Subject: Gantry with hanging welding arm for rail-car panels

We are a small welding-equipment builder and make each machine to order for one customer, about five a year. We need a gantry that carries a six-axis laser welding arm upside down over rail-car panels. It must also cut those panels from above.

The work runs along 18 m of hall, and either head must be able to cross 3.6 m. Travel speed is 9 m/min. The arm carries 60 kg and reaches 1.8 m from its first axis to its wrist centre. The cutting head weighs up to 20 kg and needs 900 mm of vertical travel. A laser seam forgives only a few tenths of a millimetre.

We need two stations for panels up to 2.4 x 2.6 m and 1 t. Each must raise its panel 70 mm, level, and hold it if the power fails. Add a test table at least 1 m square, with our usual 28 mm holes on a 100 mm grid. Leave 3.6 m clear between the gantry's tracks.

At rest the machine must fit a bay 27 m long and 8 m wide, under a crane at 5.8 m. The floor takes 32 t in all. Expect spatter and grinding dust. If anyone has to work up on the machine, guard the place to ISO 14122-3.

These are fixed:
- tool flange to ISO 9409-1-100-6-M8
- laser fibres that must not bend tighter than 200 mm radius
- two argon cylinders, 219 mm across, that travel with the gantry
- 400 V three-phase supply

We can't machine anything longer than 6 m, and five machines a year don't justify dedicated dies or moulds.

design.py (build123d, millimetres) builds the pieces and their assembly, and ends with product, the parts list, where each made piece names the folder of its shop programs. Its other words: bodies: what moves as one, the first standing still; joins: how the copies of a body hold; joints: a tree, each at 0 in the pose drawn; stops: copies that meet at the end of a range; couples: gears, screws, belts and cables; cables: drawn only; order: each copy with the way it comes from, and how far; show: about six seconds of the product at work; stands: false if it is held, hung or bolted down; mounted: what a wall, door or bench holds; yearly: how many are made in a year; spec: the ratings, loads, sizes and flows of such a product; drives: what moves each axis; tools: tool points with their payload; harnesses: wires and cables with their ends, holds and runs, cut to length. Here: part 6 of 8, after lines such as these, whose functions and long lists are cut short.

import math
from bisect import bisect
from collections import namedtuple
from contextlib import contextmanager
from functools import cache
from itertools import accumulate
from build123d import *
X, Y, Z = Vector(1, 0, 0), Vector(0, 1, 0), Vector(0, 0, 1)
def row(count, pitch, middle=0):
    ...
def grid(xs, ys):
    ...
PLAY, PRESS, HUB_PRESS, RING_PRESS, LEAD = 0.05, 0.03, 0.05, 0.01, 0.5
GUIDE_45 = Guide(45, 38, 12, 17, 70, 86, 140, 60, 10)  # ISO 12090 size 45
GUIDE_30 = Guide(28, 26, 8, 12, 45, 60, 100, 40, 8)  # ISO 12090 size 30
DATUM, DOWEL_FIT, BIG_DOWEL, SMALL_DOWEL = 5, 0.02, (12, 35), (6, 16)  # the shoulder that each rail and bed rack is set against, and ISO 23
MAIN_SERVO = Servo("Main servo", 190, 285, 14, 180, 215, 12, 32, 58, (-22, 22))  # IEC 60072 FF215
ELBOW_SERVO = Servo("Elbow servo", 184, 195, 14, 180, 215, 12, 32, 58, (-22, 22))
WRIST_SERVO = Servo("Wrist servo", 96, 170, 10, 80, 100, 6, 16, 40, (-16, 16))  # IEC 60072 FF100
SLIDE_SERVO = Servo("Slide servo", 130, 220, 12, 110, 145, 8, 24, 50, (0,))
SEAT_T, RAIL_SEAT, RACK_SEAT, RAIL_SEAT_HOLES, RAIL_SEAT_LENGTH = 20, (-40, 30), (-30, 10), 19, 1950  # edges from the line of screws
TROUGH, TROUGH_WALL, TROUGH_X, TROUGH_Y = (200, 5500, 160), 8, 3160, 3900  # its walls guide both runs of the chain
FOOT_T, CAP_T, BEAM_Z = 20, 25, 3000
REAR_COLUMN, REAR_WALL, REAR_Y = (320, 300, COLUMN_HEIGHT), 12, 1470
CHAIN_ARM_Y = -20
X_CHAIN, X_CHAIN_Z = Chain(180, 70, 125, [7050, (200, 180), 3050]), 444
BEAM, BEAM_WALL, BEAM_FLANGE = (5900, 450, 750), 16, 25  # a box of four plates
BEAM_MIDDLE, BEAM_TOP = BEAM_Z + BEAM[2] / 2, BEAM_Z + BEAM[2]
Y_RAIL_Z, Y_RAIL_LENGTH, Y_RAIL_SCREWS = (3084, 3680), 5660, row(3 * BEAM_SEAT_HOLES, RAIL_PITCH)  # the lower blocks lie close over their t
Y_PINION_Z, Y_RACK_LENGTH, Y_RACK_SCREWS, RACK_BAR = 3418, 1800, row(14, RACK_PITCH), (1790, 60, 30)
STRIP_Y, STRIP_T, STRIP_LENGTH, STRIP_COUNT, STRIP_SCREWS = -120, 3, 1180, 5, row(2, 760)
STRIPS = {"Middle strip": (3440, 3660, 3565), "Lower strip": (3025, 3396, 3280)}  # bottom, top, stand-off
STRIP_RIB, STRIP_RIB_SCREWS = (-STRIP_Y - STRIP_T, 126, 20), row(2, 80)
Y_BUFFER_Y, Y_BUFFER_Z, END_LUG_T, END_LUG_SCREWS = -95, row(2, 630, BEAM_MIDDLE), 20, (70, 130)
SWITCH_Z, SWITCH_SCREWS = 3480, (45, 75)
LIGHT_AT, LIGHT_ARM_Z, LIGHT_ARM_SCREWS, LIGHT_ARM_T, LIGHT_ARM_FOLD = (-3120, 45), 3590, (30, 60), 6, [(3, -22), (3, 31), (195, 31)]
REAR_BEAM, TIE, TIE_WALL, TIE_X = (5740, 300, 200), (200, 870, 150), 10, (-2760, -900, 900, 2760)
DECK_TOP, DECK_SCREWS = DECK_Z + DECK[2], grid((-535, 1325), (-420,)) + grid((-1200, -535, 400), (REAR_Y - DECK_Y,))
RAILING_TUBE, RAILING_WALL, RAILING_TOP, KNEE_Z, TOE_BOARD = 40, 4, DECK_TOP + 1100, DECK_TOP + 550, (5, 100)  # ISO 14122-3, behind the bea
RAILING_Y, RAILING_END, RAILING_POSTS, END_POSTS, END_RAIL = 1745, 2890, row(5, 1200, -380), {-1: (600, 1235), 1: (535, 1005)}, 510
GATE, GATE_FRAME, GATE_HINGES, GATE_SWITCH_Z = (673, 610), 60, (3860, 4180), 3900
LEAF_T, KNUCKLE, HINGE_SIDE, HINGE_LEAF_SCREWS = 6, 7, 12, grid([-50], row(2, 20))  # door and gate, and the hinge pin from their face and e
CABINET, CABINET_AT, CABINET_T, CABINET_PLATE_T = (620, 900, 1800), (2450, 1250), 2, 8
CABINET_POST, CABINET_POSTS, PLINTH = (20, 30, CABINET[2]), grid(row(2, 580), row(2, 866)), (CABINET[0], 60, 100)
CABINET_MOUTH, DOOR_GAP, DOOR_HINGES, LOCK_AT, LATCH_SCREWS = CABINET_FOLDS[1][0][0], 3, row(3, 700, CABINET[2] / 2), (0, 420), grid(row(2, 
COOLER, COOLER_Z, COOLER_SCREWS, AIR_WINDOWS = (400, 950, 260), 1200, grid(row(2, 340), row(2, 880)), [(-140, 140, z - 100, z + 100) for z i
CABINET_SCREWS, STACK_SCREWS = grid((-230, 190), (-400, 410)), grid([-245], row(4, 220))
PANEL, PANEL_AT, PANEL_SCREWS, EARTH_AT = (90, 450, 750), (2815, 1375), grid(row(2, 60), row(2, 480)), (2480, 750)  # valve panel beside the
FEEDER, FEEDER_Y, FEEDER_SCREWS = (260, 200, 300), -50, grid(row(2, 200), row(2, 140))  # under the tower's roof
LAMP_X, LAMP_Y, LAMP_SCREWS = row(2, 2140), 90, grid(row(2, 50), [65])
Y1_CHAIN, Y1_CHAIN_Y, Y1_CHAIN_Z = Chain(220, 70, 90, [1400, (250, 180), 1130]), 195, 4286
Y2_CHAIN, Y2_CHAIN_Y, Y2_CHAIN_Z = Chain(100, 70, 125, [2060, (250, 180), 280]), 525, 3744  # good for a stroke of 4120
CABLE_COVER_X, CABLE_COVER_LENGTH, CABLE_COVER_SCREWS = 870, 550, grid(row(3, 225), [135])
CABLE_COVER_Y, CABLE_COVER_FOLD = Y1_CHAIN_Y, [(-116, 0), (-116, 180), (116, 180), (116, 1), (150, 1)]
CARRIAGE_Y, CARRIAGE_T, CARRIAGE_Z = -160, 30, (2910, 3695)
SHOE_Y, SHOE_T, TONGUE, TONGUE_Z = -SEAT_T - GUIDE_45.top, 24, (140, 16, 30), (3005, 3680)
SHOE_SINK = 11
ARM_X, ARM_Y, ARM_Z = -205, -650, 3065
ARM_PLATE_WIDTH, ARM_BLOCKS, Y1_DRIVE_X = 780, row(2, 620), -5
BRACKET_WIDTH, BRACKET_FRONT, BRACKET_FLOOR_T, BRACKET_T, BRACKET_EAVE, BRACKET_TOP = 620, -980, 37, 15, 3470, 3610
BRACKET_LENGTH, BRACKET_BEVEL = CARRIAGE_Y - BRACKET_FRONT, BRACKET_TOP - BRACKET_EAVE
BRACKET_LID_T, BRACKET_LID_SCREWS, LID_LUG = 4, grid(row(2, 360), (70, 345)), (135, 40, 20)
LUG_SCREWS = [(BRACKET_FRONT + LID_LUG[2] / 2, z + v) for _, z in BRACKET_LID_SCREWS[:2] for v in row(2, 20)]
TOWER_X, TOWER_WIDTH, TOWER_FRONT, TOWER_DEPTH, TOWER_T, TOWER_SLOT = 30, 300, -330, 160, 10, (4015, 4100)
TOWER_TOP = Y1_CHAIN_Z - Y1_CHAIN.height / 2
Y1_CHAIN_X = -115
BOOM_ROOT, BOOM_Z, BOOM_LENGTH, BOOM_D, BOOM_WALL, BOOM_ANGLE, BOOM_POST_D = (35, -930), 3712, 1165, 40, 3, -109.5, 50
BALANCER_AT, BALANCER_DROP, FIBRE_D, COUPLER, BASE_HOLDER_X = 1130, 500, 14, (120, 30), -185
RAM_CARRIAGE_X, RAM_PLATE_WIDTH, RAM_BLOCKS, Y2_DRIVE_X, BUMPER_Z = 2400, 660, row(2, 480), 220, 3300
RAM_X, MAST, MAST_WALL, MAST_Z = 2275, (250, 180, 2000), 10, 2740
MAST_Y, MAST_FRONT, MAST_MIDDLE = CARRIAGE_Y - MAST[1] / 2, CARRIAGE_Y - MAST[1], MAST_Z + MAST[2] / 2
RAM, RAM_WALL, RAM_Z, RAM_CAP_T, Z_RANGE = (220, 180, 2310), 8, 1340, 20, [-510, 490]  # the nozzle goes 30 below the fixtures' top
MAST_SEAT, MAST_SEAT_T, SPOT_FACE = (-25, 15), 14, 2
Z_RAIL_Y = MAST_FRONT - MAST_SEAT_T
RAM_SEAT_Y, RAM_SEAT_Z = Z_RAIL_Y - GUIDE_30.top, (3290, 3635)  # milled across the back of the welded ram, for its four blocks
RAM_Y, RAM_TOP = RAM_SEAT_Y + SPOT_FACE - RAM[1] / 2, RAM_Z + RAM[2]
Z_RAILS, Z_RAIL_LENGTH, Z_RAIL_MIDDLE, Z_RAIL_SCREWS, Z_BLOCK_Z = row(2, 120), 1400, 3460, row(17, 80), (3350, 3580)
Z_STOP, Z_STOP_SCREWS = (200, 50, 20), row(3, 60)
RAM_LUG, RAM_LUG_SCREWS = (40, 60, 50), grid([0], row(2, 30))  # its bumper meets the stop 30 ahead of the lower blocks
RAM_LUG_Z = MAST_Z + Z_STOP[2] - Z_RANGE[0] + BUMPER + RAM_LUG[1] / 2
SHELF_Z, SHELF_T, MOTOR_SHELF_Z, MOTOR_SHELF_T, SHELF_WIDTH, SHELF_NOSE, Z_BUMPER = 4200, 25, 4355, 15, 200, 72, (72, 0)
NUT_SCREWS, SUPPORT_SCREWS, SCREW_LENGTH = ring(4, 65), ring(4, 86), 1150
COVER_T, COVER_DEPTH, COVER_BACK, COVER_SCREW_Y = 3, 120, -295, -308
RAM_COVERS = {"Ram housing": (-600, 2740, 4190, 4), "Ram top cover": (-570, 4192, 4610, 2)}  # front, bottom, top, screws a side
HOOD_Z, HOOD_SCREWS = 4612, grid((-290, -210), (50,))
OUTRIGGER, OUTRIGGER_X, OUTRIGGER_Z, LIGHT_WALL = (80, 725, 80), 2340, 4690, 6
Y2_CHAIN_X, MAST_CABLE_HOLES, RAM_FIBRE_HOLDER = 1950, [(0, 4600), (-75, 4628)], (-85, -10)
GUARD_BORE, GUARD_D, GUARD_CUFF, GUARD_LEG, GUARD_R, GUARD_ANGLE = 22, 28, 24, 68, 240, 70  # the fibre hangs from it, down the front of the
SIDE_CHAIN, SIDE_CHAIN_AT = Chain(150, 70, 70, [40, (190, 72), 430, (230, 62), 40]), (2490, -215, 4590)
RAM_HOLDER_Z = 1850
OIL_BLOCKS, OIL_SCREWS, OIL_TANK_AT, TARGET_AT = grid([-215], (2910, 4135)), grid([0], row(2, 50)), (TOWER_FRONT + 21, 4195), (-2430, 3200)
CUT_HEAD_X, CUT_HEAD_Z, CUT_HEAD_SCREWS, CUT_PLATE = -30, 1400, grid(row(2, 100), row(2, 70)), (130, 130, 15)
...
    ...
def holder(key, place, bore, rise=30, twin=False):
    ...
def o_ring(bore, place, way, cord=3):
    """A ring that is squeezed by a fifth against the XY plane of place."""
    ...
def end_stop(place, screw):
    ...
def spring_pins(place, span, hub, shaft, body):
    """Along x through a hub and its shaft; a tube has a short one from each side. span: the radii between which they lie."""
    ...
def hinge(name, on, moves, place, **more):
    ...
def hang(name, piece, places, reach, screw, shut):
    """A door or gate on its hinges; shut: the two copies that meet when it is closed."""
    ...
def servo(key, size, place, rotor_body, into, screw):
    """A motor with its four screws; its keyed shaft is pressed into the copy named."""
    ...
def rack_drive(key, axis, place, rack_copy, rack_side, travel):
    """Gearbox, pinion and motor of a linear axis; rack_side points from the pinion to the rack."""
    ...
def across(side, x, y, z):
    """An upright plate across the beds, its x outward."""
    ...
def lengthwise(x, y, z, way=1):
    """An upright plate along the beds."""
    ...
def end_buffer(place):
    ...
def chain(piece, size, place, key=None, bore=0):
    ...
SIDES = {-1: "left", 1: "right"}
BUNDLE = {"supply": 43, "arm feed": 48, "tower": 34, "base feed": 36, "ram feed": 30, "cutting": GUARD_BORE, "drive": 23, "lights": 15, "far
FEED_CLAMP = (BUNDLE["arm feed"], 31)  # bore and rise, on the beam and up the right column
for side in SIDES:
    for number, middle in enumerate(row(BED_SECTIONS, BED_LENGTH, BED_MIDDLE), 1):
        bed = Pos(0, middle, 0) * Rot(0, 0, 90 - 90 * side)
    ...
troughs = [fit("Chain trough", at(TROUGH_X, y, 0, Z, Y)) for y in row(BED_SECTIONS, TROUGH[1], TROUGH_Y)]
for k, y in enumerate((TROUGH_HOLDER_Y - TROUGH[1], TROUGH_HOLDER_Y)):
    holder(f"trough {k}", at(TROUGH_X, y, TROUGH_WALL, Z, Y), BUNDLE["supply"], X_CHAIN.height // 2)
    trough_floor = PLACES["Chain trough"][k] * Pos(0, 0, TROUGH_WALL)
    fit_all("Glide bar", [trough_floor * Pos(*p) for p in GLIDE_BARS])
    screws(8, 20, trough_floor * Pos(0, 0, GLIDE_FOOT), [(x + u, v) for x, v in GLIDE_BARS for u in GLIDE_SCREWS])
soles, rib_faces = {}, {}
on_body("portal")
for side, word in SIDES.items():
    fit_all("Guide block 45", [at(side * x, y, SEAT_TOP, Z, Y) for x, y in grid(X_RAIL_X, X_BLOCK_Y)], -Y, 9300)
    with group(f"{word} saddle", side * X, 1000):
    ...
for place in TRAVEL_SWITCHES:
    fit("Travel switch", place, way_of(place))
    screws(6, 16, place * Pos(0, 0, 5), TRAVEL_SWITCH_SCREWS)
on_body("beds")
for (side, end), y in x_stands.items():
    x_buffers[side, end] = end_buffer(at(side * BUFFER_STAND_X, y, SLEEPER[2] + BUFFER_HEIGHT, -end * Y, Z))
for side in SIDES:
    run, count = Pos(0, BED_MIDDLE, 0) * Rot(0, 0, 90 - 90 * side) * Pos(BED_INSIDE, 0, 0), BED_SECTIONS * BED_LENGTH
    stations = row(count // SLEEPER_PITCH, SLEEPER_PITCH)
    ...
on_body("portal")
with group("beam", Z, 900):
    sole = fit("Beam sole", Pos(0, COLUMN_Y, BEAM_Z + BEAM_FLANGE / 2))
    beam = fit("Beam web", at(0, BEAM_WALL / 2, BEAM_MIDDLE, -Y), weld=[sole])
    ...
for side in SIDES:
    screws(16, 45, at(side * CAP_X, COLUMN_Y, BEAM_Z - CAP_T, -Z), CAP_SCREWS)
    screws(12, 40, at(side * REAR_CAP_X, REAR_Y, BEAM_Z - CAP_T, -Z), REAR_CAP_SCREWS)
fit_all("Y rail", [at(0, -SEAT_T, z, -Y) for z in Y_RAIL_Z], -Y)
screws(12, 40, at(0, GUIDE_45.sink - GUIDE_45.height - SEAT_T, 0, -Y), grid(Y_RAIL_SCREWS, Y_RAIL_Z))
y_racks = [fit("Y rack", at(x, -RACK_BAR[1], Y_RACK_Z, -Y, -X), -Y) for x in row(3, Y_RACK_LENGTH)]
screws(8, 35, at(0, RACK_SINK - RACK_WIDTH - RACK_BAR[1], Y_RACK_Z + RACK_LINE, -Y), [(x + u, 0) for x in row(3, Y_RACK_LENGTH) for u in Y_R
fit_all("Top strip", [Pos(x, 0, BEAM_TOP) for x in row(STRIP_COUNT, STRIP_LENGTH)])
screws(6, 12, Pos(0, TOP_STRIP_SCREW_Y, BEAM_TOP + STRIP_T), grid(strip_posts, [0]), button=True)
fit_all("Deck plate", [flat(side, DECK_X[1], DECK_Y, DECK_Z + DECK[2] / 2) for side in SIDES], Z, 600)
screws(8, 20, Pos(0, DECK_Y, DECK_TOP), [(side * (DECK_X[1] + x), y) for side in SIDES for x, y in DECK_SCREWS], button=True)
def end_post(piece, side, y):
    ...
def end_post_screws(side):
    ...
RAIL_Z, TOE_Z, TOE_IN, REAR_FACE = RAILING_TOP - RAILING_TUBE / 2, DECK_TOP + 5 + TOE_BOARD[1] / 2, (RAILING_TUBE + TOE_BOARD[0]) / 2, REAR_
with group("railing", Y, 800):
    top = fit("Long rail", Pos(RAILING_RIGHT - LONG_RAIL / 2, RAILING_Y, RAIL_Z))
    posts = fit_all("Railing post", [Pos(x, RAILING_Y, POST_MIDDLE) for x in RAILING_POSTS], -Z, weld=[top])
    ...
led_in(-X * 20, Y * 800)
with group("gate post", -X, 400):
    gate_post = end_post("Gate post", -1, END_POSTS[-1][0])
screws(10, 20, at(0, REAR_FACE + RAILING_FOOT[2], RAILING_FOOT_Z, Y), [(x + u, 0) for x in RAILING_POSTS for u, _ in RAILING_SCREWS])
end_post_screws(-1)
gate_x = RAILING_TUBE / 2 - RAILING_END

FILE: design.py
gate = fit("Gate", lengthwise(gate_x, sum(END_POSTS[-1]) / 2, RAILING_TOP - GATE[1] / 2), X, body="gate")
hang("gate", "Gate hinge", [at(gate_x + LEAF_T + KNUCKLE, END_POSTS[-1][1] + RAILING_TUBE / 2 + HINGE_SIDE, z, -Z, -X) for z in GATE_HINGES], GATE_REACH, 12, [gate, gate_post])
GATE_SWITCH = at(gate_x - RAILING_TUBE, END_POSTS[-1][0], GATE_SWITCH_Z, -X)
fit("Gate switch", GATE_SWITCH, -X)
screws(6, 12, GATE_SWITCH * Pos(0, 0, 4), hinge_screws(0))

CABINET_PLACE = Pos(*CABINET_AT, DECK_TOP + PLINTH[2] + CABINET_PLATE_T)
with group("cabinet", Z, 600):
    floor = fit("Cabinet floor", CABINET_PLACE * Pos(0, 0, -CABINET_PLATE_T / 2))
    fit_all("Plinth", [CABINET_PLACE * Pos(0, y, -CABINET_PLATE_T - PLINTH[2] / 2) for x, y in CABINET_SCREWS if x > 0], -Z, weld=[floor])
    walls, door_posts = [], []
    for side, piece in ((-1, "Cabinet front"), (1, "Cabinet back")):
        walls.append(fit(piece, CABINET_PLACE, weld=[floor] + walls))
        door_posts += fit_all("Cabinet post", [CABINET_PLACE * Pos(x, y, CABINET[2] / 2) for x, y in CABINET_POSTS if y * side > 0], Z, 1900, weld=walls[-1:])[:1]
    fit_all("Cabinet sill", [CABINET_PLACE * Pos(CABINET_POSTS[0][0], 0, z) for z in row(2, CABINET[2] - CABINET_POST[1], CABINET[2] / 2)], -X, weld=door_posts)
screws(8, 120, CABINET_PLACE, CABINET_SCREWS)
stack = fit("Drive stack", CABINET_PLACE, Z, 1900)
fit("Main switch handle", CABINET_PLACE * MAIN_SWITCH.location, -Y, 100)
screws(6, 12, CABINET_PLACE * Pos(0, 0, 5), STACK_SCREWS, room=1800)
COOLER_PLACE = CABINET_PLACE * at(0, CABINET[1] / 2, COOLER_Z, Y, -X)
cooler = fit("Cabinet cooler", COOLER_PLACE, Y)
screws(8, 16, COOLER_PLACE * at(0, 0, -CABINET_T, -Z), COOLER_SCREWS, room=50)
door = CABINET_PLACE * at(CABINET_MOUTH - DOOR_GAP - LEAF_T, 0, CABINET[2] / 2, -X, -Y)
with group("door", -X, 400):
    leaf = fit("Cabinet door", door * Pos(0, 0, -LEAF_T / 2), body="door")
    gasket = fit("Door gasket", door * Pos(0, 0, -LEAF_T), X, body="door", glue=[leaf])
    lock = fit_unit([("Door lock", "door"), ("Door handle", "latch")], door * Pos(*LOCK_AT), -X)
hang("door", "Door hinge", [CABINET_PLACE * Pos(CABINET_POSTS[0][0] - DOOR_REACH, CABINET[1] / 2 + HINGE_SIDE, z) for z in DOOR_HINGES], DOOR_REACH, 16, [gasket, door_posts[0]])
JOINTS[-1]["after"] = {"latch": 90}
hinge("latch", "door", "latch", door * Pos(*LOCK_AT), holds_by=lock)
latch = door * Pos(*LOCK_AT) * LATCH_SEAT.location
fit("Latch bar", latch, body="latch")
led_in(X * 30, Z * 700)
screws(4, 12, latch * Pos(0, 0, LEAF_T), LATCH_SCREWS, body="latch", room=150)
fit("Cabinet roof", CABINET_PLACE * Pos(0, 0, CABINET[2] + 1.5))

screws(6, 12, CABINET_PLACE * Pos(0, 0, CABINET[2] + 3), CABINET_POSTS, button=True)
PANEL_PLACE, EARTH_PLACE = Pos(*PANEL_AT, DECK_TOP), Pos(*EARTH_AT, DECK_TOP)
valve_panel = fit("Valve panel", PANEL_PLACE, X)
screws(6, 12, PANEL_PLACE * Pos(0, 0, 5), PANEL_SCREWS, room=700)
earth_stud = fit("Earth stud", EARTH_PLACE, Z, 60)


# ---------------------------------------------------------------- carriages
def carriage_frame(piece, x, blocks):
    name = fit(piece, at(x, CARRIAGE_Y + CARRIAGE_T / 2, Y_PINION_Z, -Y))
    for u in blocks:
        for shoe_piece, rail_z, tongue_z in zip(("Lower shoe", "Upper shoe"), Y_RAIL_Z, TONGUE_Z):
            tongue = fit("Shoe tongue", Pos(x + u, CARRIAGE_Y + CARRIAGE_T + TONGUE[1] / 2, tongue_z), Y, weld=[name])
            SHOES[piece, u] = fit(shoe_piece, at(x + u, SHOE_Y - SHOE_T / 2, rail_z, -Y), Y, weld=[tongue])
    return name


def carriage_blocks(x, blocks):
    fit_all("Guide block 45", [at(x + u, -SEAT_T, z, -Y) for u, z in grid(blocks, Y_RAIL_Z)], Y, 200)
    screws(10, 30, at(x, SHOE_Y - SHOE_T + SHOE_SINK, 0, -Y), [(u + a, z + b) for u, z in grid(blocks, Y_RAIL_Z) for a, b in block_screws(GUIDE_45)], room=900)


SHOES = {}
on_body("arm carriage")
with group("arm carriage", X, 4000):
    arm_plate = carriage_frame("Arm carriage plate", ARM_X, ARM_BLOCKS)
    floor = fit("Bracket floor", Pos(ARM_X, ARM_Y, ARM_Z + BRACKET_FLOOR_T / 2), -Y, weld=[arm_plate])
    cheeks = fit_all("Bracket cheek", [lengthwise(x, 0, ARM_Z + BRACKET_FLOOR_T) for x in row(2, BRACKET_WIDTH - BRACKET_T, ARM_X)], -Y, 900, weld=[arm_plate, floor])
    roof = fit("Bracket roof", Pos(ARM_X, BRACKET_FRONT + BRACKET_LENGTH / 2, BRACKET_EAVE), weld=cheeks + [arm_plate])
    cheeks = fit_all("Tower cheek", [lengthwise(x, TOWER_FRONT, BRACKET_TOP) for x in row(2, TOWER_WIDTH - TOWER_T, ARM_X + TOWER_X)], weld=[roof])
    fit("Tower front", at(ARM_X + TOWER_X, TOWER_FRONT + TOWER_T / 2, BRACKET_TOP, -Y), -Y, 700, weld=cheeks)
    fit("Tower brow", at(ARM_X + TOWER_X, TOWER_FRONT + TOWER_T / 2, TOWER_SLOT[1], -Y), -Y, weld=cheeks)
    fit("Tower roof", Pos(ARM_X + TOWER_X, 0, TOWER_TOP - TOWER_T / 2), weld=cheeks)
    boom = Pos(ARM_X + BOOM_ROOT[0], BOOM_ROOT[1], 0) * Rot(0, 0, BOOM_ANGLE)
    post = fit("Boom post", boom * Pos(0, 0, (BOOM_Z + 30 + BRACKET_TOP) / 2), weld=[roof])
    boom_tube = fit("Boom", boom * at(BOOM_POST_D / 2, 0, BOOM_Z, X, Z), way_of(boom, X), weld=[post])
    fit("Boom plug", boom * at(BOOM_POST_D / 2 + BOOM_LENGTH, 0, BOOM_Z, X, Z), way_of(boom, X), press=[boom_tube])
    carriage_blocks(ARM_X, ARM_BLOCKS)
rack_drive("Y1", "Y1", at(ARM_X + Y1_DRIVE_X, CARRIAGE_Y, Y_PINION_Z, Y), y_racks[1], Z, X)
BALANCER_PLACE = Pos((boom * Pos(BOOM_POST_D / 2 + BALANCER_AT, 0, BOOM_Z - BOOM_D / 2)).position)
balancer = fit("Balancer", BALANCER_PLACE, -Z)
screws(8, 50, BALANCER_PLACE * Pos(0, 0, BOOM_D), [(0, 0)])

on_body("ram carriage")
with group("ram carriage", X, 1200):
    ram_plate = carriage_frame("Ram carriage plate", RAM_CARRIAGE_X, RAM_BLOCKS)
    mast = fit("Mast", Pos(RAM_X, MAST_Y, MAST_MIDDLE), -Y, weld=[ram_plate])
    fit_all("Mast seat", [at(RAM_X + x, MAST_FRONT, Z_RAIL_MIDDLE, -Y, -math.copysign(1, x) * Z) for x in Z_RAILS], -Y, weld=[mast])
    fit("Bearing shelf", Pos(RAM_X, RAM_Y, SHELF_Z + SHELF_T / 2), -Y, weld=[mast])
    fit("Motor shelf", Pos(RAM_X, RAM_Y, MOTOR_SHELF_Z + MOTOR_SHELF_T / 2), -Y, weld=[mast])
    outrigger = fit("Outrigger", Pos(OUTRIGGER_X, CARRIAGE_Y + OUTRIGGER[1] / 2, OUTRIGGER_Z), Y, weld=[mast])
    post = fit("Drop post", Pos(OUTRIGGER_X, Y2_CHAIN_Y, OUTRIGGER_Z - (OUTRIGGER[2] + DROP_POST[2]) / 2), -Z, weld=[outrigger])
    fit("Drop foot", Pos(Y2_CHAIN_X, Y2_CHAIN_Y, Y2_CHAIN_Z - (Y2_CHAIN.height + TOWER_T) / 2), -Z, weld=[post])
    SIDE_CHAIN_PLACE = at(*SIDE_CHAIN_AT, Z, -X)
    fit("Chain shelf", SIDE_CHAIN_PLACE * Pos(0, 0, -(SIDE_CHAIN.height + TOWER_T) / 2), X, weld=[mast])
    chain_stay = at(RAM_CARRIAGE_X + RAM_PLATE_WIDTH / 2, SIDE_CHAIN_AT[1] + SIDE_CHAIN.width / 2, CARRIAGE_Z[1], -Y)
    fit("Chain stay", chain_stay * Pos(0, 0, -TOWER_T / 2), weld=[ram_plate])
    carriage_blocks(RAM_CARRIAGE_X, RAM_BLOCKS)
    y_bumper = fit("Bumper", at(RAM_CARRIAGE_X - RAM_PLATE_WIDTH / 2, CARRIAGE_Y + CARRIAGE_T / 2, BUMPER_Z, -X), -X)
rack_drive("Y2", "Y2", at(RAM_CARRIAGE_X + Y2_DRIVE_X, CARRIAGE_Y, Y_PINION_Z, Y, -X), y_racks[2], Z, X)
fit_all("Z rail", [at(RAM_X + x, Z_RAIL_Y, Z_RAIL_MIDDLE, -Y, Z) for x in Z_RAILS], -Y)
screws(8, 25, at(RAM_X, Z_RAIL_Y - GUIDE_30.height + GUIDE_30.sink, Z_RAIL_MIDDLE, -Y), grid(Z_RAILS, Z_RAIL_SCREWS))
SCREW_AXIS = Pos(RAM_X, RAM_Y, SHELF_Z)
z_bumper = fit("Bumper", SCREW_AXIS * at(*Z_BUMPER, 0, -Z), -Z)
on_body("ram")
with group("ram", -Z, 1600):
    ram = fit("Ram", Pos(RAM_X, RAM_Y, RAM_Z + RAM[2] / 2))
    ram_cap = fit("Ram cap", Pos(RAM_X, RAM_Y, RAM_TOP), weld=[ram])
    fit_all("Guide block 30", [at(RAM_X + x, Z_RAIL_Y, z, -Y, Z) for x, z in grid(Z_RAILS, Z_BLOCK_Z)], Y)
    screws(8, 16, at(RAM_X, RAM_Y + RAM[1] / 2 - RAM_WALL, 0, -Y), [(x + u, z + v) for x, z in grid(Z_RAILS, Z_BLOCK_Z) for u, v in block_screws(GUIDE_30)])
    ram_lug = at(RAM_X, RAM_SEAT_Y, RAM_LUG_Z, Y, -X)
    fit("Ram lug", ram_lug, Y)
    screws(8, 16, ram_lug * at(0, 0, SPOT_FACE - RAM_WALL, -Z), RAM_LUG_SCREWS)
    ram_bumper = fit("Bumper", ram_lug * RAM_LUG_FOOT.location, -Z)
    ball_nut, ball_screw = enter("Ball nut", Pos(RAM_X, RAM_Y, RAM_TOP + RAM_CAP_T)), enter("Ball screw", SCREW_AXIS, "Z screw")
    step([ball_nut, ball_screw], Z, 400)
    screws(8, 30, Pos(RAM_X, RAM_Y, RAM_TOP + RAM_CAP_T + 14), NUT_SCREWS)
led_in(-Z * 875, -Y * 600)
CUT_HEAD_PLACE = at(RAM_X + CUT_HEAD_X, RAM_Y - RAM[1] / 2 - CUT_PLATE[2], CUT_HEAD_Z, -Y, -X)
fit("Cutting head plate", CUT_HEAD_PLACE * Rot(0, 0, 180) * Pos(0, 0, -CUT_PLATE[2] / 2), -Y)
cutting_head = fit("Cutting head", CUT_HEAD_PLACE, -Y)
screws(8, 35, CUT_HEAD_PLACE * Pos(0, 0, 10), CUT_HEAD_SCREWS)
holder("ram", at(RAM_X + CUT_HEAD_X, RAM_Y - RAM[1] / 2, RAM_HOLDER_Z, -Y, -Z), BUNDLE["cutting"], CUT_PLATE[2] + 70)
on_body("ram carriage")
ram_stop = fit("Ram stop", Pos(RAM_X, MAST_FRONT - Z_STOP[1] / 2, MAST_Z + Z_STOP[2] / 2), -X)
screws(8, 35, at(RAM_X, MAST_FRONT + MAST_WALL, MAST_Z + Z_STOP[2] / 2, Y), grid(Z_STOP_SCREWS, [0]))
_, rings = fit_unit([("Screw support", None), ("Screw support rings", "Z screw")], SCREW_AXIS, Z, 600)
JOINS.append([rings, ball_screw, "press"])
screws(8, 35, SCREW_AXIS * Pos(0, 0, 40), SUPPORT_SCREWS)
fit("Lock nut", SCREW_AXIS, Z, 600, "Z screw")  # the ram hangs on it
coupling = fit("Screw coupling", SCREW_AXIS * at(0, 0, 82, Z, -X), Z, 600, "Z screw", clamp=[ball_screw])
z_motor = servo("Z", SLIDE_SERVO, at(RAM_X, RAM_Y, MOTOR_SHELF_Z + MOTOR_SHELF_T, -Z, -X), "Z screw", None, 25)
JOINS.append([coupling, z_motor[1], "clamp"])
holder("ram fibre", at(RAM_X + RAM_FIBRE_HOLDER[0], RAM_Y + RAM_FIBRE_HOLDER[1], MOTOR_SHELF_Z + MOTOR_SHELF_T, Z, -Y), GUARD_D, 258)

# ---------------------------------------------------------------- beam covers, buffers, lights
on_body("portal")
for piece, (_, _, z) in STRIPS.items():
    for x in sorted(row(STRIP_COUNT, STRIP_LENGTH), key=abs):
        fit(piece, at(x, STRIP_Y + STRIP_T / 2, z, -Y), math.copysign(1, x) * X, (BEAM[0] + STRIP_LENGTH) / 2 - abs(x))
    for hidden in (False, True):
        screws(6, 12, at(0, STRIP_Y, z, -Y), grid([x for x in strip_posts if hidden == (abs(x - ARM_X) < ARM_PLATE_WIDTH / 2)], STRIP_RIB_SCREWS), button=True)
    ORDER[-1]["aside"] = {copy: [ARM_PLATE_WIDTH, 0, 0] for body in ("arm carriage", "Y1 pinion", "Y1 rotor") for copy in BODIES[body]}  # the carriage is run aside
y_buffers = {}
for side in SIDES:
    end = side * BEAM[0] / 2
    fit_all("Buffer lug", [lengthwise(end + side * END_LUG_T / 2, 0, z) for z in Y_BUFFER_Z], side * X)
    for z in Y_BUFFER_Z:
        screws(12, 40, at(end + side * END_LUG_T, 0, z, side * X), grid(END_LUG_SCREWS, [0]))
        y_buffers[side] = end_buffer(at(end + side * END_LUG_T, Y_BUFFER_Y, z, -side * X))
    fit("Limit switch", at(end, 0, SWITCH_Z, side * X), side * X)
    screws(6, 16, at(end + side * 5, 0, SWITCH_Z, side * X), grid(SWITCH_SCREWS, [0]))
fit("Light arm", across(-1, BEAM[0] / 2, LIGHT_AT[1], LIGHT_ARM_Z), -X)
screws(6, 20, at(-BEAM[0] / 2 - LIGHT_ARM_T, 0, LIGHT_ARM_Z, -X), grid(LIGHT_ARM_SCREWS, [0]))
fit("Stack light", Pos(*LIGHT_AT, LIGHT_ARM_Z + 34))
fit("Light nut", at(*LIGHT_AT, LIGHT_ARM_Z + 34 - LIGHT_ARM_T, -Z), -Z, 40)
fit_all("Work lamp", [Pos(x, LAMP_Y, BEAM_Z) for x in LAMP_X], -Z)
screws(8, 20, at(0, LAMP_Y, BEAM_Z - 5, -Z), [(x + u, -v) for x in LAMP_X for u, v in LAMP_SCREWS])
for k, (x, y) in enumerate(FEED_HOLDERS):
    holder(f"feed {k}", at(x, y, BEAM_TOP, Z, -X), *FEED_CLAMP)
for k, (x, y) in enumerate(LIGHT_HOLDERS):
    holder(f"light {k}", at(x, y, BEAM_TOP, Z, -X), BUNDLE["lights" if x > GLAND_X[1] else "far lights"])
for k, x in enumerate(GLAND_X):
    for key, place in (("lamp", at(x, GLAND_Y[0], BEAM_Z, -Z)), ("gland", at(x, GLAND_Y[1], BEAM_TOP))):
        HOLDS[f"{key} {k}"] = {"by": fit("Cable gland", place, way_of(place), 60), "at": (place * Pos(0, 0, 8)).position, "along": -Z}
for k, (x, y) in enumerate(DECK_HOLDERS):
    holder(f"deck {k}", at(x, y, DECK_TOP, Z, -X), BUNDLE["ram feed"], 35)
for k, x in enumerate(REAR_BEAM_HOLDERS):
    holder(f"rear beam {k}", at(x, REAR_Y + REAR_BEAM[1] / 2, BEAM_Z + REAR_BEAM[2] / 2, Y), BUNDLE["drive"])
fit("Cable cover", Pos(CABLE_COVER_X, CABLE_COVER_Y, BEAM_TOP))
screws(6, 12, Pos(CABLE_COVER_X, CABLE_COVER_Y, BEAM_TOP + 2), CABLE_COVER_SCREWS, button=True)

# ---------------------------------------------------------------- ladder, gas rack, controls, chains
with group("ladder", -X, 600):
    stiles = fit_all("Ladder stile", [Pos(LADDER_X, y, STILE_Z + STILE[2] / 2) for y in row(2, LADDER_WIDTH - STILE[1], LADDER_Y)])
    fit_all("Ladder rung", [at(LADDER_X, LADDER_Y - LADDER_WIDTH / 2 + STILE[1], z, Y) for z in RUNG_Z], X, weld=stiles)
    fit_all("Ladder bar", [Pos(LADDER_X + (STILE[0] + LADDER_BAR[0]) / 2, LADDER_Y, z) for z in LADDER_BAR_Z], X, weld=stiles)
    hoops = fit_all("Cage hoop", [Pos(LADDER_X + STILE[0] / 2, LADDER_Y, z) for z in HOOP_Z], -X, weld=stiles)
    for angle in row(5, 45, 180):
        cage = Pos(LADDER_X + STILE[0] / 2 - HOOP_LEG, LADDER_Y, (HOOP_Z[0] + HOOP_Z[-1]) / 2) * Rot(0, 0, angle)
        fit("Cage bar", cage * Pos(LADDER_WIDTH / 2 + HOOP[0] + CAGE_BAR[0] / 2, 0, 0), way_of(cage, X), weld=hoops)
for z in LADDER_BAR_Z:
    screws(10, 90, at(LADDER_X + STILE[0] / 2, LADDER_Y, z, -X), grid(LADDER_SCREWS, [0]))
with group("gas rack", -X, 600):
    tray = fit("Rack tray", Pos(CYLINDER_X, 0, RACK_FLOOR - 4))
    posts, hangers = fit_all("Rack post", [Pos(RACK_X[0], y, (RACK_TOP + RACK_FLOOR) / 2) for y in RACK_Y], weld=[tray]), []
    for post, y in zip(posts, RACK_Y):
        rails = fit_all("Rack rail", [Pos(sum(RACK_X) / 2, y, z) for z in (RACK_LOW + 30, RACK_TOP - 60)], X, weld=[post])
        hangers.append(fit("Rack hanger", Pos(RACK_X[1], y, (RACK_TOP + RACK_LOW) / 2), X, weld=rails))
    fit("Rack yoke", Pos(CYLINDER_X, 0, RACK_TOP + 3), weld=posts + hangers)
screws(10, 65, lengthwise(RACK_X[1] - RACK_TUBE / 2, 0, 0, -1), grid([-y for y in RACK_Y], RACK_SCREW_Z), room=150)
for piece, y in zip(("Spare cylinder", "Gas cylinder"), CYLINDER_Y):
    fit(piece, Pos(CYLINDER_X, y, RACK_FLOOR), -X, rests=[tray])
fit("Rack keeper", Pos(CYLINDER_X + KEEPER_X, 0, RACK_TOP + 1.5 * YOKE_T), -X)
fit_all("Star knob", [Pos(CYLINDER_X + KEEPER_X, y, RACK_TOP + 2 * YOKE_T) for y in RACK_Y])
PENDANT_PLACE, HAND_CONTROL_PLACE = rib_faces[-1, -1] * Pos(0, up_rib(PENDANT_Z)), rib_faces[1, -1] * Pos(HAND_CONTROL_AT[0], up_rib(HAND_CONTROL_AT[1]))
for piece, place, points in (("Pendant", PENDANT_PLACE, PENDANT_SCREWS), ("Hand control", HAND_CONTROL_PLACE, HAND_CONTROL_SCREWS)):
    fit(piece, place, way_of(place))
    screws(6, 16, place * Pos(0, 0, 5), points)
chain("X chain", X_CHAIN, at(TROUGH_X, CHAIN_ARM_Y, X_CHAIN_Z, Z, -Y), "chain arm", BUNDLE["supply"])
on_body("arm carriage")
chain("Arm chain", Y1_CHAIN, Pos(ARM_X + Y1_CHAIN_X, Y1_CHAIN_Y, Y1_CHAIN_Z), "tower top", BUNDLE["arm feed"])
holder("tower", at(ARM_X + TOWER_X + TOWER_HOLDER[0], TOWER_HOLDER[1], TOWER_TOP - TOWER_T, -Z), BUNDLE["tower"], 170)
holder("bracket", at(ARM_X - BRACKET_WIDTH / 2, BRACKET_HOLDER[0], ARM_Z + BRACKET_FLOOR_T + BRACKET_HOLDER[1], -X, Z), BUNDLE["base feed"], 60)
COUPLER_PLACE = Pos(COUPLER_AT + (ARM_X, 0, BRACKET_TOP)) * Rot(0, 0, BOOM_ANGLE)
fit("Fibre coupler", COUPLER_PLACE, Z, 60)
FEEDER_PLACE = Pos(ARM_X + TOWER_X, FEEDER_Y, TOWER_TOP - TOWER_T)
feeder = fit("Wire feeder", FEEDER_PLACE, X)
screws(8, 20, FEEDER_PLACE * Pos(0, 0, TOWER_T), FEEDER_SCREWS)
OIL_TANK = at(ARM_X + TOWER_X + TOWER_WIDTH / 2, *OIL_TANK_AT, X)
fit("Oil tank", OIL_TANK, X)
screws(6, 12, OIL_TANK * Pos(0, 0, 4), OIL_SCREWS)
holder("base", at(ARM_X + BASE_HOLDER_X, ARM_Y, ARM_Z, -Z), BUNDLE["arm"], PAD_Z)
on_body("ram carriage")
chain("Ram chain", Y2_CHAIN, Pos(Y2_CHAIN_X, Y2_CHAIN_Y, Y2_CHAIN_Z), "drop foot", BUNDLE["ram feed"])
chain("Side chain", SIDE_CHAIN, SIDE_CHAIN_PLACE)
screws(16, 25, chain_stay * Pos(0, 0, 10), [SIDE_CHAIN_END])
led_in(-Y * 40, X * 300)
holder("drop post", at(OUTRIGGER_X, Y2_CHAIN_Y - DROP_POST[1] / 2, OUTRIGGER_Z - (OUTRIGGER[2] + DROP_POST[2]) / 2, -Y, Z), BUNDLE["ram feed"], 35)
holder("outrigger", at(OUTRIGGER_X, CARRIAGE_Y + OUTRIGGER[1] / 2 - 60, OUTRIGGER_Z - OUTRIGGER[2] / 2, -Z, Y), BUNDLE["ram feed"], 35)
fit("Tracker nest", at(TARGET_AT[0], STRIP_Y, TARGET_AT[1], -Y), -Y, body="portal", glue=["Lower strip-4"])
for y, z in OIL_BLOCKS:
    fit("Oil block", at(RAM_X - MAST[0] / 2, y, z, -X, -Y), -X)
    screws(6, 12, PLACES["Oil block"][-1] * Pos(0, 0, 4), OIL_SCREWS)
for piece, cover in RAM_COVERS.items():
    with group(piece.lower(), -Y, 400):
        front = fit(piece, Pos(RAM_X, cover[0], (cover[1] + cover[2]) / 2))
        fit_all(f"{piece} side", [lengthwise(x, 0, cover[1]) for x in row(2, MAST[0] + COVER_T, RAM_X)], Y, weld=[front])
guard = at(*HOLDS["ram fibre"]["at"], Z, -Y)
bend_guard = fit("Bend guard", guard, -Y, 200, clamp=[HOLDS["ram fibre"]["by"]])
for key, place in (("ram fibre", guard * at(0, 0, 0, X)), ("guard mouth", guard * round_guard(GUARD_ANGLE).offset(GUARD_CUFF / 2).location)):
    HOLDS[key] = {"by": bend_guard, "at": place.position, "along": way_of(place), "after": bend_guard}
with group("hood", Z, 400):
    roof = fit("Hood roof", Pos(RAM_X, 0, HOOD_Z))
    for side in SIDES:
        fit("Hood cheek", lengthwise(RAM_X + side * (MAST[0] + COVER_T) / 2, 0, HOOD_Z), side * X, weld=[roof])
for side in SIDES:
    points = [(COVER_SCREW_Y, z) for cover in RAM_COVERS.values() for z in cover_screws(*cover)] + [(y, HOOD_Z + z) for y, z in HOOD_SCREWS]
    screws(6, 12, lengthwise(RAM_X + side * (MAST[0] / 2 + COVER_T), 0, 0, side), [(side * y, z) for y, z in points], button=True)

# ---------------------------------------------------------------- arm frames
BASE = Pos(ARM_X, ARM_Y, ARM_Z) * Rot(180, 0, 0)
F1 = BASE * Rot(0, 0, POSE["A1"])
F2 = F1 * Pos(SHOULDER[0], 0, SHOULDER[1]) * Rot(0, POSE["A2"] + 90, 0)
F3 = F2 * Pos(0, 0, UPPER_ARM) * Rot(0, POSE["A3"] - 90, 0)
F4 = F3 * Pos(FOREARM, 0, ELBOW_OFFSET) * Rot(POSE["A4"], 0, 0)
F5 = F4 * Rot(0, POSE["A5"], 0)
TOOL = F5 * at(HAND, 0, 0, X, -Z) * Rot(0, 0, POSE["A6"])
GEAR_CASE = F3 * at(HOUSING_BACK - MOTOR_PLATE[2], 0, ELBOW_OFFSET, X)
REDUCERS = {}


def reducer(axis, gear, case, output, input_body, way, input_place=None):
    """case, output: the body of each, and the reducer's place in that body's frame."""
    names = [enter(f"{gear.name} case", case[1], case[0]), enter(f"{gear.name} output", output[1], output[0]), enter(f"{gear.name} input", input_place or case[1], input_body)]
    if gear.ratio > 0:
        o_ring(gear.body + 3, case[1], way)
    step(names, way, 300)
    hinge(axis, case[0], output[0], AXES[axis], range=[limit - POSE[axis] for limit in LIMITS[axis]])
    hinge(input_body, case[0], input_body, Pos((input_place or case[1]).position - AXES[axis].position) * AXES[axis])
    COUPLES.append({"follows": input_body, "drive": axis, "ratio": gear.ratio, "between": [names[2], names[1]], "unit": True})
    REDUCERS[axis] = names
    return names


def case_screws(gear, place, length, body):
    screws(gear.case_bolts.size, length, place * Pos(0, 0, gear.flange), gear.case_bolts.points, body=body)


def carried_by_output(axis):
    """A1 and A3 carry their motors: the case is on the moving link."""
    joint = next(j for j in JOINTS if j["name"] == axis)
    joint["on"], joint["moves"] = joint["moves"], joint["on"]
    COUPLES[-1]["ratio"] *= -1


def oil_plugs(frame, ports):
    for port in ports:
        fit("Oil plug", frame * port.offset(-3).location, way_of(frame, port.z_dir), 60)


def main_motor(axis, size, place, screw):
    """The motor on its O-ring."""
    o_ring(MOTOR_SEAL, place * Pos(0, 0, PILOT_LENGTH), way_of(place, -Z))
    arm_motors[axis] = servo(axis, size, place, f"{axis} rotor", REDUCERS[axis][2], screw)

def hub_dowel(axis, hub):
    dowels(BIG_DOWEL, F2 * at(0, LINK_FACE, hub.z, -Y), [hub_pin(hub.gear)], HUB_PIN_SUNK, [REDUCERS[axis][1]])


def link_hub(piece, hub, length):
    """Pressure ring and screws between the link arm and a reducer's output."""
    place = F2 * at(0, LINK_BACK, hub.z, -Y)
    fit(piece, place, way_of(place))
    screws(hub.gear.output_bolts.size, length, place * Pos(0, 0, PRESSURE_RING_T), hub.gear.output_bolts.points)


def cartridge(body, gear_turn):
    """A cross shaft of the wrist with its mitre gear and two bearings."""
    place = F4 * CARTRIDGES[body].location
    out = way_of(place)
    with group(body, out, 200):
        sleeve = fit("Bearing cartridge", place * Pos(0, 0, CARTRIDGE_FOOT))
        shaft_seal((12, 24, 6), place * Pos(0, 0, CARTRIDGE_FOOT + 10), -out, sleeve)
        ring_copy = o_ring(2 * RING_GROOVE[0], place * Pos(0, 0, CARTRIDGE_FOOT + RING_GROOVE[1] + LEAD), -out, 2)
        bench["steps"][-1] = {"put": [ring_copy], "in_place": "opened"}  # stretched over the cartridge
        inner = [bearing("6001", place * Pos(0, 0, CARTRIDGE_FOOT + z), ("wrist", sleeve), (body, None), way)[1] for z, way in ((0, -out), (CARTRIDGE_TOP - 8, out))]
        shaft = fit("Cross shaft", place * Pos(0, 0, MITRE_SPAN[0]) * Rot(0, 0, gear_turn), out, 200, body, press=inner)
        spacer_ring(GEAR_SHIM, place * Pos(0, 0, MITRE_SPAN[1]), -out, body)  # sets the mesh and passes the gear's thrust to the bearing
        gear = fit("Mitre gear", place * Rot(0, 0, gear_turn), -out, 100, body, press=[shaft])
        spring_pins(place * Pos(0, 0, MITRE_PIN) * Rot(0, 0, gear_turn), SOLID_PIN, gear, shaft, body)
    screws(4, 12, place * Pos(0, 0, WRIST_SIDE + CARTRIDGE_FLANGE), CARTRIDGE_SCREWS)
    spacer_ring((*GEAR_SHIM[:2], PULLEY_Y - WRIST_SIDE - CARTRIDGE_FLANGE), place * Pos(0, 0, WRIST_SIDE + CARTRIDGE_FLANGE), out, body)
    return gear, (place, body, shaft)


def wrist_belt(axis, *ends):
    """Both pulleys slide on together with their belt, then the idler is set. ends: the place, body and shaft of each."""
    out = way_of(ends[0][0])
    with group(f"{axis} belt", out, 100):
        pulleys = [fit("Wrist pulley", place * Pos(0, 0, PULLEY_Y), out, 100, body, clamp=[shaft]) for place, body, shaft in ends]
        band = laid_round(f"{axis} belt", ends[0][0] * Pos(0, 0, PULLEY_Y))
    fit_unit([("Idler stud", None), ("Idler roller", f"{axis} idler")], F4 * IDLERS[axis].location, out, 100)
    screws(6, 30, F4 * IDLERS[axis].location * Pos(0, 0, IDLER_GRIP), [(IDLER_THROW, 0)])
    hinge(f"{axis} idler", "wrist", f"{axis} idler", F4 * IDLERS[axis].location)
    return *pulleys, band


def motor_belt(axis, pulley_place, belt_place):
    """The flanged pulley goes on together with its belt."""
    with group(f"{axis} motor belt", AHEAD, 100):
        pulley = fit("Motor pulley", pulley_place, AHEAD, 100, f"{axis} rotor", press=[arm_motors[axis][1]])
        band = laid_round("Motor belt", belt_place)
    return pulley, band


AXES = {"A1": BASE, "A2": F2 * at(0, 0, 0, Y), "A3": F3 * at(0, 0, 0, Y), "A4": F4 * at(0, 0, 0, X), "A5": F4 * at(0, 0, 0, Y), "A6": TOOL}
HALF_TOOTH, UP, LEFT, AHEAD = 180 / MITRE_TEETH, way_of(BASE), way_of(F1, Y), way_of(F3, X)
arm_motors = {}
on_body("arm carriage")
dowels(BIG_DOWEL, BASE, BASE_PINS, 18, ["Bracket floor-1"])
with group("arm", -Z, 300):
    on_body("column")
    fit("Rotating column", F1)
    screws(16, 25, F1 * at(0, A1_LUG_R, DISC_Z, -Z), [(0, 0)])
    a1_case, a1_motor = F1 * at(0, 0, DISC_Z, -Z), F1 * at(A1_GEAR.offset, 0, COLUMN_FLOOR, -Z, -X)
    o_ring(MOTOR_SEAL, F1 * Pos(A1_GEAR.offset, 0, DISC_Z + A1_GEAR.back), -UP)
    reducer("A1", A1_GEAR, ("column", a1_case), ("arm carriage", BASE * at(0, 0, DISC_Z, -Z)), "A1 rotor", -UP, a1_motor * Pos(0, 0, COLUMN_FLOOR - DISC_Z))
    carried_by_output("A1")
    case_screws(A1_GEAR, a1_case, 40, "column")
    main_motor("A1", MAIN_SERVO, a1_motor, 30)
    on_body("arm carriage")
    arm_base = fit("Arm base", BASE, -UP)
    screws(16, 50, BASE * at(0, 0, BASE_DECK[0], -Z), A1_GEAR.output_bolts.points)
    fit("Guard tube", BASE * Pos(0, 0, BASE_DECK[0] - 6), -UP, 600, press=[arm_base])
    pivot = BASE * STOP_PAD.location
    a1_stop = end_stop(pivot * Pos(0, TOGGLE_SLOT), 45)
    fit("Toggle pivot", pivot, way_of(pivot), 100)
    toggle = fit("Stop toggle", pivot * Pos(0, 0, TOGGLE_LIFT), way_of(pivot), 100, "toggle")
    fit("Toggle washer", pivot * Pos(0, 0, PIVOT_TOP), way_of(pivot), 100)
    screws(16, 45, pivot * Pos(0, 0, PIVOT_TOP + 3), [(0, 0)])
    hinge("toggle", "arm carriage", "toggle", pivot * Pos(0, 0, TOGGLE_LIFT), range=[-TOGGLE_SWING, TOGGLE_SWING], holds_by="load")  # it hangs plumb until the column's stop screw takes it along
    STOPS += [{"joint": "toggle", "at": end * TOGGLE_SWING, "between": [toggle, a1_stop]} for end in (-1, 1)]
    BOX_PLACE = BASE * at(PAD_X, 0, BOX_Z, -X, -Y)
    with group("connector box", -X, 300):
        back = fit("Box back", BOX_PLACE)
        fit("Box wall", BOX_PLACE * Pos(0, 0, BOX_PLATE_T + BOX[2] / 2), -X, weld=[back])
    screws(8, 16, BOX_PLACE * Pos(0, PAD_Z - BOX_Z, BOX_PLATE_T), PAD_SCREWS)
    fit("Cable bush", BOX_PLACE * Pos(0, PAD_Z - BOX_Z, BOX_PLATE_T), -X, press=[back, arm_base])
    board_place = BOX_PLACE * Pos(*BOARD_AT, BOX_PLATE_T)
    fit_all("Board pillar", [board_place * Pos(*p) for p in BOARD_SCREWS], -X)
    fit("Resolver board", board_place * Pos(0, 0, BOARD_LIFT), -X)
    screws(3, 6, board_place * Pos(0, 0, BOARD_LIFT + BOARD[2]), BOARD_SCREWS)

    on_body("column")
    a2_case, a2_motor = F1 * on_a2(A2_SEAT, -Y).location, F1 * on_a2(A2_MOTOR, -Y).location
    reducer("A2", A2_GEAR, ("column", a2_case), ("link", F2 * at(0, A2_SEAT, 0, -Y)), "A2 rotor", -LEFT)
    case_screws(A2_GEAR, a2_case, 45, "column")
    main_motor("A2", MAIN_SERVO, a2_motor, 30)
    oil_plugs(F1, A2_OIL)
    for x, z in A2_STOPS:
        end_stop(F1 * at(x, A2_SEAT, z, -Y), 50)
    on_body("link")
    hub_dowel("A2", HUBS["Shoulder lid"])
    fit("Link arm", F2, -LEFT)
    link_hub("Shoulder ring", HUBS["Shoulder lid"], 60)

    on_body("forearm")
    with group("forearm", LEFT, 400):
        fit("Forearm", F3)
        a3_case = F3 * at(0, A3_SEAT, 0, -Y)
        reducer("A3", A3_GEAR, ("forearm", a3_case), ("link", F2 * at(0, A3_SEAT, UPPER_ARM, -Y)), "A3 rotor", -LEFT)
        carried_by_output("A3")
        on_body("link")
        hub_dowel("A3", HUBS["Elbow lid"])
        on_body("forearm")
        case_screws(A3_GEAR, a3_case, 40, "forearm")
        main_motor("A3", ELBOW_SERVO, F3 * at(0, A3_MOTOR, 0, -Y), 35)
        oil_plugs(F3, A3_OIL)
        for x, z in A3_STOPS:
            end_stop(F3 * at(x, A3_SEAT, z, -Y), 50)
    on_body("link")
    link_hub("Elbow ring", HUBS["Elbow lid"], 55)
    for piece, hub in HUBS.items():
        fit(piece, F2 * at(0, LINK_OUTSIDE, hub.z, -Y), -LEFT)
        screws(6, 16, F2 * at(0, LINK_OUTSIDE - LID_T, hub.z, -Y), lid_screws(hub), button=True)

    with group("wrist", AHEAD, 1000):
        on_body("wrist")
        fit("Wrist housing", F4)
        wrist_left, backward = way_of(F4, Y), F4 * at(0, 0, 0, -X)
        nose = backward * Pos(0, 0, -A5_APEX)
        fit_all("Wrist buffer", [F4 * at(FORK_ROOT, y, z, X) for y, z in A5_PADS], AHEAD)
        o_ring(WRIST_RING, F4 * at(WRIST_BACK, 0, 0, X), -AHEAD)
        with group("inner shafts", -AHEAD, 1100):
            a5_shaft = fit("A5 shaft", nose, body="A5 shaft")
            for z in sorted(A6_STEADIES, key=lambda z: abs(z - A5_STEADY)):
                fit("Steady bush", nose * Pos(0, 0, z), AHEAD * math.copysign(1, A5_STEADY - z), A5_STEADY, "A5 shaft", glue=[a5_shaft])
            a5_pinion = fit("Hollow mitre gear", nose, AHEAD, 100, "A5 shaft", press=[a5_shaft])
            spring_pins(nose * Pos(0, 0, MITRE_PIN), (7, 15), a5_pinion, a5_shaft, "A5 shaft")
            shaft_nose = fit("Shaft nose", nose, AHEAD, 100, "A5 shaft", press=[a5_shaft])
            shaft_seal((12, 20, 4), nose * Pos(0, 0, NOSE_FRONT + 8), AHEAD, shaft_nose, "A5 shaft")
            locator = bearing("6901", nose * Pos(0, 0, NOSE_FRONT), ("A5 shaft", shaft_nose), ("A6 rotor", None), AHEAD)[1]
            a6_shaft = fit("A6 shaft", backward * Pos(0, 0, MITRE_SPAN[0] - A6_APEX), -AHEAD, 1100, "A6 rotor", press=[locator])  # a sleeve backs the inner ring from the open front
            spacer_ring(GEAR_SHIM, backward * Pos(0, 0, MITRE_SPAN[1] - A6_APEX), AHEAD, "A6 rotor")
            a6_pinion = fit("Mitre gear", backward * Pos(0, 0, -A6_APEX), AHEAD, 100, "A6 rotor", press=[a6_shaft])
            spring_pins(backward * Pos(0, 0, MITRE_PIN - A6_APEX), SOLID_PIN, a6_pinion, a6_shaft, "A6 rotor")
            spacer_ring((A5_TUBE[0], 24, A5_APEX - WRIST_BACK - MITRE_SPAN[1]), nose * Pos(0, 0, MITRE_SPAN[1]), -AHEAD, "A5 shaft", 1000)  # both pinions' thrust goes to the bearing in the A4 output
        a4_case, a4_output = F3 * on_a4(HOUSING_FRONT, X).location, F4 * at(HOUSING_FRONT - FOREARM, 0, 0, X)
        with group("A4 reducer", -AHEAD, 1100):
            reducer("A4", A4_GEAR, ("forearm", a4_case), ("wrist", a4_output), "A4 shaft", Z)
            shaft_seal(A4_SEAL, a4_output * Pos(0, 0, A4_GEAR.height - 12), AHEAD, REDUCERS["A4"][1])
            JOINS.append([bearing("6804", a4_output * Pos(0, 0, A4_GEAR.height - 7), ("wrist", REDUCERS["A4"][1]), ("A5 shaft", None), AHEAD)[1], a5_shaft, "press"])
        screws(8, 60, a4_output * at(0, 0, 8, -Z), A4_GEAR.output_bolts.points)
        bearing("6704", nose * Pos(0, 0, A5_STEADY), ("A4 shaft", None), ("A5 shaft", a5_shaft), -AHEAD, 600)
        a4_shaft = fit("A4 shaft", a4_case * Pos(0, 0, A4_TUBE_END - A4_TUBE[2]), -AHEAD, 1000, "A4 shaft", press=[REDUCERS["A4"][2]])
        spring_pins(a4_case * Pos(0, 0, A4_PIN), (14.5, 24.5), REDUCERS["A4"][2], a4_shaft, "A4 shaft")
        for piece, shaft, seat in (("A4 shaft", a4_shaft, A4_KEY), ("A5 shaft", a5_shaft, A5_KEY)):
            place = PLACES[piece][0] * seat.location
            fit("Drive key", place, way_of(place), 30, piece, press=[shaft])
        on_body("swing")
        with group("swing housing", way_of(F5, X), 300):
            swing = fit("Swing housing", F5)
            shaft_seal((CARTRIDGE_D, 68, 8), F5 * at(0, -CARTRIDGE_FOOT - 2, 0, -Y), -wrist_left, swing)
            bearing("6811", F5 * at(0, 7 - SWING_SIDE, 0, -Y), ("swing", swing), ("wrist", None), -wrist_left)  # it floats on its cartridge: the A5 reducer's bearing locates the swing
            a6_case = F5 * at(SWING_FRONT, 0, 0, X)
            o_ring(A6_GEAR.body + 2, a6_case, way_of(TOOL), 2)
            with group("A6 reducer", way_of(TOOL), 200):
                reducer("A6", A6_GEAR, ("swing", a6_case), ("flange", TOOL * Pos(0, 0, SWING_FRONT - HAND)), "A6 input", Z)
                a6_wheel = fit("Mitre gear", F5 * at(0, 0, 0, X), -way_of(TOOL), 100, "A6 input", press=[REDUCERS["A6"][2]])
                spring_pins(F5 * at(MITRE_PIN, 0, 0, X), SOLID_PIN, a6_wheel, REDUCERS["A6"][2], "A6 input")
            case_screws(A6_GEAR, a6_case, 20, "swing")
            oil_plugs(F5, SWING_OIL)
        on_body("wrist")
        a5_case, a5_output = (frame * at(0, WRIST_SIDE + A5_GEAR.flange, 0, -Y) for frame in (F4, F5))
        reducer("A5", A5_GEAR, ("wrist", a5_case), ("swing", a5_output), "A5 input", wrist_left)
        screws(6, 20, a5_case * at(0, 0, 0, -Z), A5_GEAR.case_bolts.points)
        screws(8, 40, a5_output * at(0, 0, 8, -Z), A5_GEAR.output_bolts.points, body="swing")
        a5_wheel, a5_cross = cartridge("A5 cross shaft", HALF_TOOTH)
        a6_cross_wheel, a6_cross = cartridge("A6 cross shaft", HALF_TOOTH)
        a6_axle_gear, a6_axle = cartridge("A6 axle", HALF_TOOTH - POSE["A5"])
        a5_pulley, a5_input_pulley, a5_belt = wrist_belt("A5", a5_cross, (AXES["A5"], "A5 input", REDUCERS["A5"][2]))
        a6_pulley, a6_axle_pulley, a6_belt = wrist_belt("A6", a6_cross, a6_axle)
        for way in (Y, -Y):
            cover = F4 * at(0, way.Y * WRIST_SIDE, 0, way)
            fit("Wrist cover", cover, way_of(cover))
            screws(5, 20, cover * Pos(0, 0, 10), WRIST_COVER_SCREWS)
        oil_plugs(F4, WRIST_OIL)
    on_body("forearm")
    shut_in_screws(8, 30, a4_case * Pos(0, 0, A4_GEAR.flange), A4_GEAR.case_bolts.points, 120)

    with group("wrist drive", -AHEAD, 300):
        fit("Motor plate", GEAR_CASE)
        fit("Motor spacer", GEAR_CASE * Pos(0, 0, -MOTOR_SPACER), -AHEAD)
        wrist_motors = {"A4": GEAR_CASE * Pos(MOTOR_PITCH, 0, 0), "A5": GEAR_CASE * Pos(-MOTOR_PITCH, 0, 0), "A6": GEAR_CASE * Pos(0, 0, -MOTOR_SPACER)}
        for axis, place in wrist_motors.items():
            arm_motors[axis] = servo(axis, WRIST_SERVO, place, f"{axis} rotor", None, 75 if axis == "A6" else 20)
        coupling = fit("Shaft coupling", GEAR_CASE * Pos(0, 0, -35), AHEAD, 100, "A6 rotor", clamp=[arm_motors["A6"][1]])
        a5_hollow = fit("A5 pulley", GEAR_CASE * Pos(0, 0, BELT_PLANES[0]) * Rot(0, 0, POSE["A4"]), AHEAD, 100, "A5 shaft")
        a5_motor_pulley, a5_motor_belt = motor_belt("A5", wrist_motors["A5"] * Pos(0, 0, BELT_PLANES[0]), GEAR_CASE * at(0, 0, BELT_PLANES[0], Z, -X))
        with group("A4 pulley", AHEAD, 100):
            a4_hollow = fit("A4 pulley", GEAR_CASE * Pos(0, 0, BELT_PLANES[1]), body="A4 shaft")
            bearing("6806", GEAR_CASE * Pos(0, 0, BELT_PLANES[1]), ("A4 shaft", a4_hollow), ("A5 shaft", a5_hollow), -AHEAD)
        a4_motor_pulley, a4_motor_belt = motor_belt("A4", wrist_motors["A4"] * at(0, 0, BELT_PLANES[1] + BELT_WIDTH, -Z), GEAR_CASE * Pos(0, 0, BELT_PLANES[1]))
        fit_all("Bridge pillar", [GEAR_CASE * Pos(x, y, MOTOR_PLATE[2]) for x, y in BRIDGE_SCREWS], AHEAD)
        bridge = fit("Bearing bridge", GEAR_CASE * Pos(0, 0, BRIDGE_Z), AHEAD)
        bearing("6809", GEAR_CASE * Pos(0, 0, BELT_PLANES[1] + 24), ("forearm", bridge), ("A4 shaft", a4_hollow), AHEAD)
        fit("Circlip", GEAR_CASE * Pos(0, 0, BELT_PLANES[1] + CLIP_GROOVE[1]), AHEAD, 100, "A4 shaft", snap=[a4_hollow])
        fit("Bearing keeper", GEAR_CASE * Pos(0, 0, BRIDGE_Z + BRIDGE[2]), AHEAD)
        screws(6, 65, GEAR_CASE * Pos(0, 0, BRIDGE_Z + BRIDGE[2] + KEEPER_T), BRIDGE_SCREWS)
    JOINS.append([coupling, a6_shaft, "clamp"])  # the pulleys only slide onto their keys, so the wrist drive comes off as one unit
    screws(6, 25, GEAR_CASE * at(0, 0, 0, -Z), MOTOR_PLATE_SCREWS)
    for key, bundle, rise in (("side", "conduit", 330), ("front", "forearm", 35), ("rear", "wrist", 35)):
        holder(key, F3 * FOREARM_HOLDERS[key].location, BUNDLE[bundle], rise, key == "side")
    on_body("link")
    for k, z in enumerate(LINK_HOLDERS):
        holder(f"link {k}", F2 * at(0, LINK_HOLDER_Y, z, -Y, Z), BUNDLE["conduit"], 40, True)
    on_body("column")
    for key, bundle, rise in (("lug", "motor", 30), ("rim", "conduit", 200)):
        holder(key, F1 * COLUMN_HOLDERS[key].location, BUNDLE[bundle], rise, key == "rim")
    holder("axis", F1 * AXIS_HOLDER.location, BUNDLE["arm"], round(AXIS_HOLDER.origin.X))
    led_in(way_of(F1, -12 * X), UP * 300)
on_body("arm carriage")
shut_in_screws(16, 70, BASE * Pos(0, 0, BASE_BOSS), BASE_SCREWS, 300)
BOX_LID = BOX_PLACE * Pos(0, 0, BOX_PLATE_T + BOX[2])
with group("box lid", -X, 300):
    fit("Box lid", BOX_LID)
    for x, y in INLETS.values():
        fit("Base socket", BOX_LID * Pos(x, y, BOX_PLATE_T), -X)
        screws(4, 12, BOX_LID * Pos(x, y, BOX_PLATE_T + 4), INLET_SCREWS)
screws(5, 20, BOX_LID * Pos(0, 0, BOX_PLATE_T), BOX_LID_SCREWS)
for side in SIDES:
    fit_all("Lid lug", [at(ARM_X + side * LUG_X, LUG_SCREWS[0][0], ARM_Z + BRACKET_FLOOR_T + z, -Y, side * X) for _, z in BRACKET_LID_SCREWS[:2]], -Y)
    screws(6, 25, lengthwise(ARM_X + side * BRACKET_WIDTH / 2, 0, ARM_Z + BRACKET_FLOOR_T, side), [(side * y, z) for y, z in LUG_SCREWS])
lid = at(ARM_X, BRACKET_FRONT - BRACKET_LID_T, ARM_Z + BRACKET_FLOOR_T, -Y)
fit("Bracket lid", lid * Pos(0, 0, -BRACKET_LID_T / 2), -Y)
screws(6, 12, lid, BRACKET_LID_SCREWS, button=True)
on_body("portal")
with group("end railing", X, 400):
    middle = sum(END_POSTS[1]) / 2
    top, posts = fit("End rail", Pos(RAILING_END, middle, RAIL_Z)), []
    for y in END_POSTS[1]:
        with group(f"end post {len(posts) + 1}", -Z, 400):
            posts.append(end_post("Railing post", 1, y))
        JOINS.append([posts[-1], top, "weld"])
    fit("End rail", Pos(RAILING_END + RAILING_TUBE, middle, KNEE_Z), X, weld=posts)
    fit("End toe board", Pos(RAILING_END - TOE_IN, middle, TOE_Z), -X, weld=posts)
end_post_screws(1)

# ---------------------------------------------------------------- welding head
on_body("flange")
fit("Tool flange", TOOL * Pos(0, 0, -FLANGE_T), way_of(TOOL))
screws(8, 20, TOOL * Pos(0, 0, -FLANGE_RECESS[1]), A6_GEAR.output_bolts.points)
fit("Flange pin", TOOL * Pos(*FLANGE_PIN, -8), way_of(TOOL), press=["Tool flange-1"])
with group("cut-out", way_of(TOOL), 400):
    cut_out = fit("Collision cut-out", TOOL)
    dowels(SMALL_DOWEL, TOOL * Pos(0, 0, CUTOUT_HEIGHT), CUTOUT_PINS, 8, [cut_out])
screws(8, 25, TOOL * Pos(0, 0, 12), FLANGE_SCREWS)
head_arm = fit("Head arm", TOOL * Pos(0, 0, HEAD_ARM_Z), way_of(TOOL))
screws(8, 35, TOOL * Pos(0, 0, CUTOUT_HEIGHT + HEAD_ARM_T), CUTOUT_SCREWS)
HEAD_FACE = TOOL * at(HEAD_PLATE_X + HEAD_PLATE_T, 0, 0, X)
dowels(SMALL_DOWEL, HEAD_FACE * Pos(0, HEAD_ARM_Z, -HEAD_PLATE_T), grid(HEAD_ARM_PINS, [0]), 8, [head_arm])
fit("Head plate", HEAD_FACE * Pos(0, 0, -HEAD_PLATE_T / 2), way_of(HEAD_FACE))
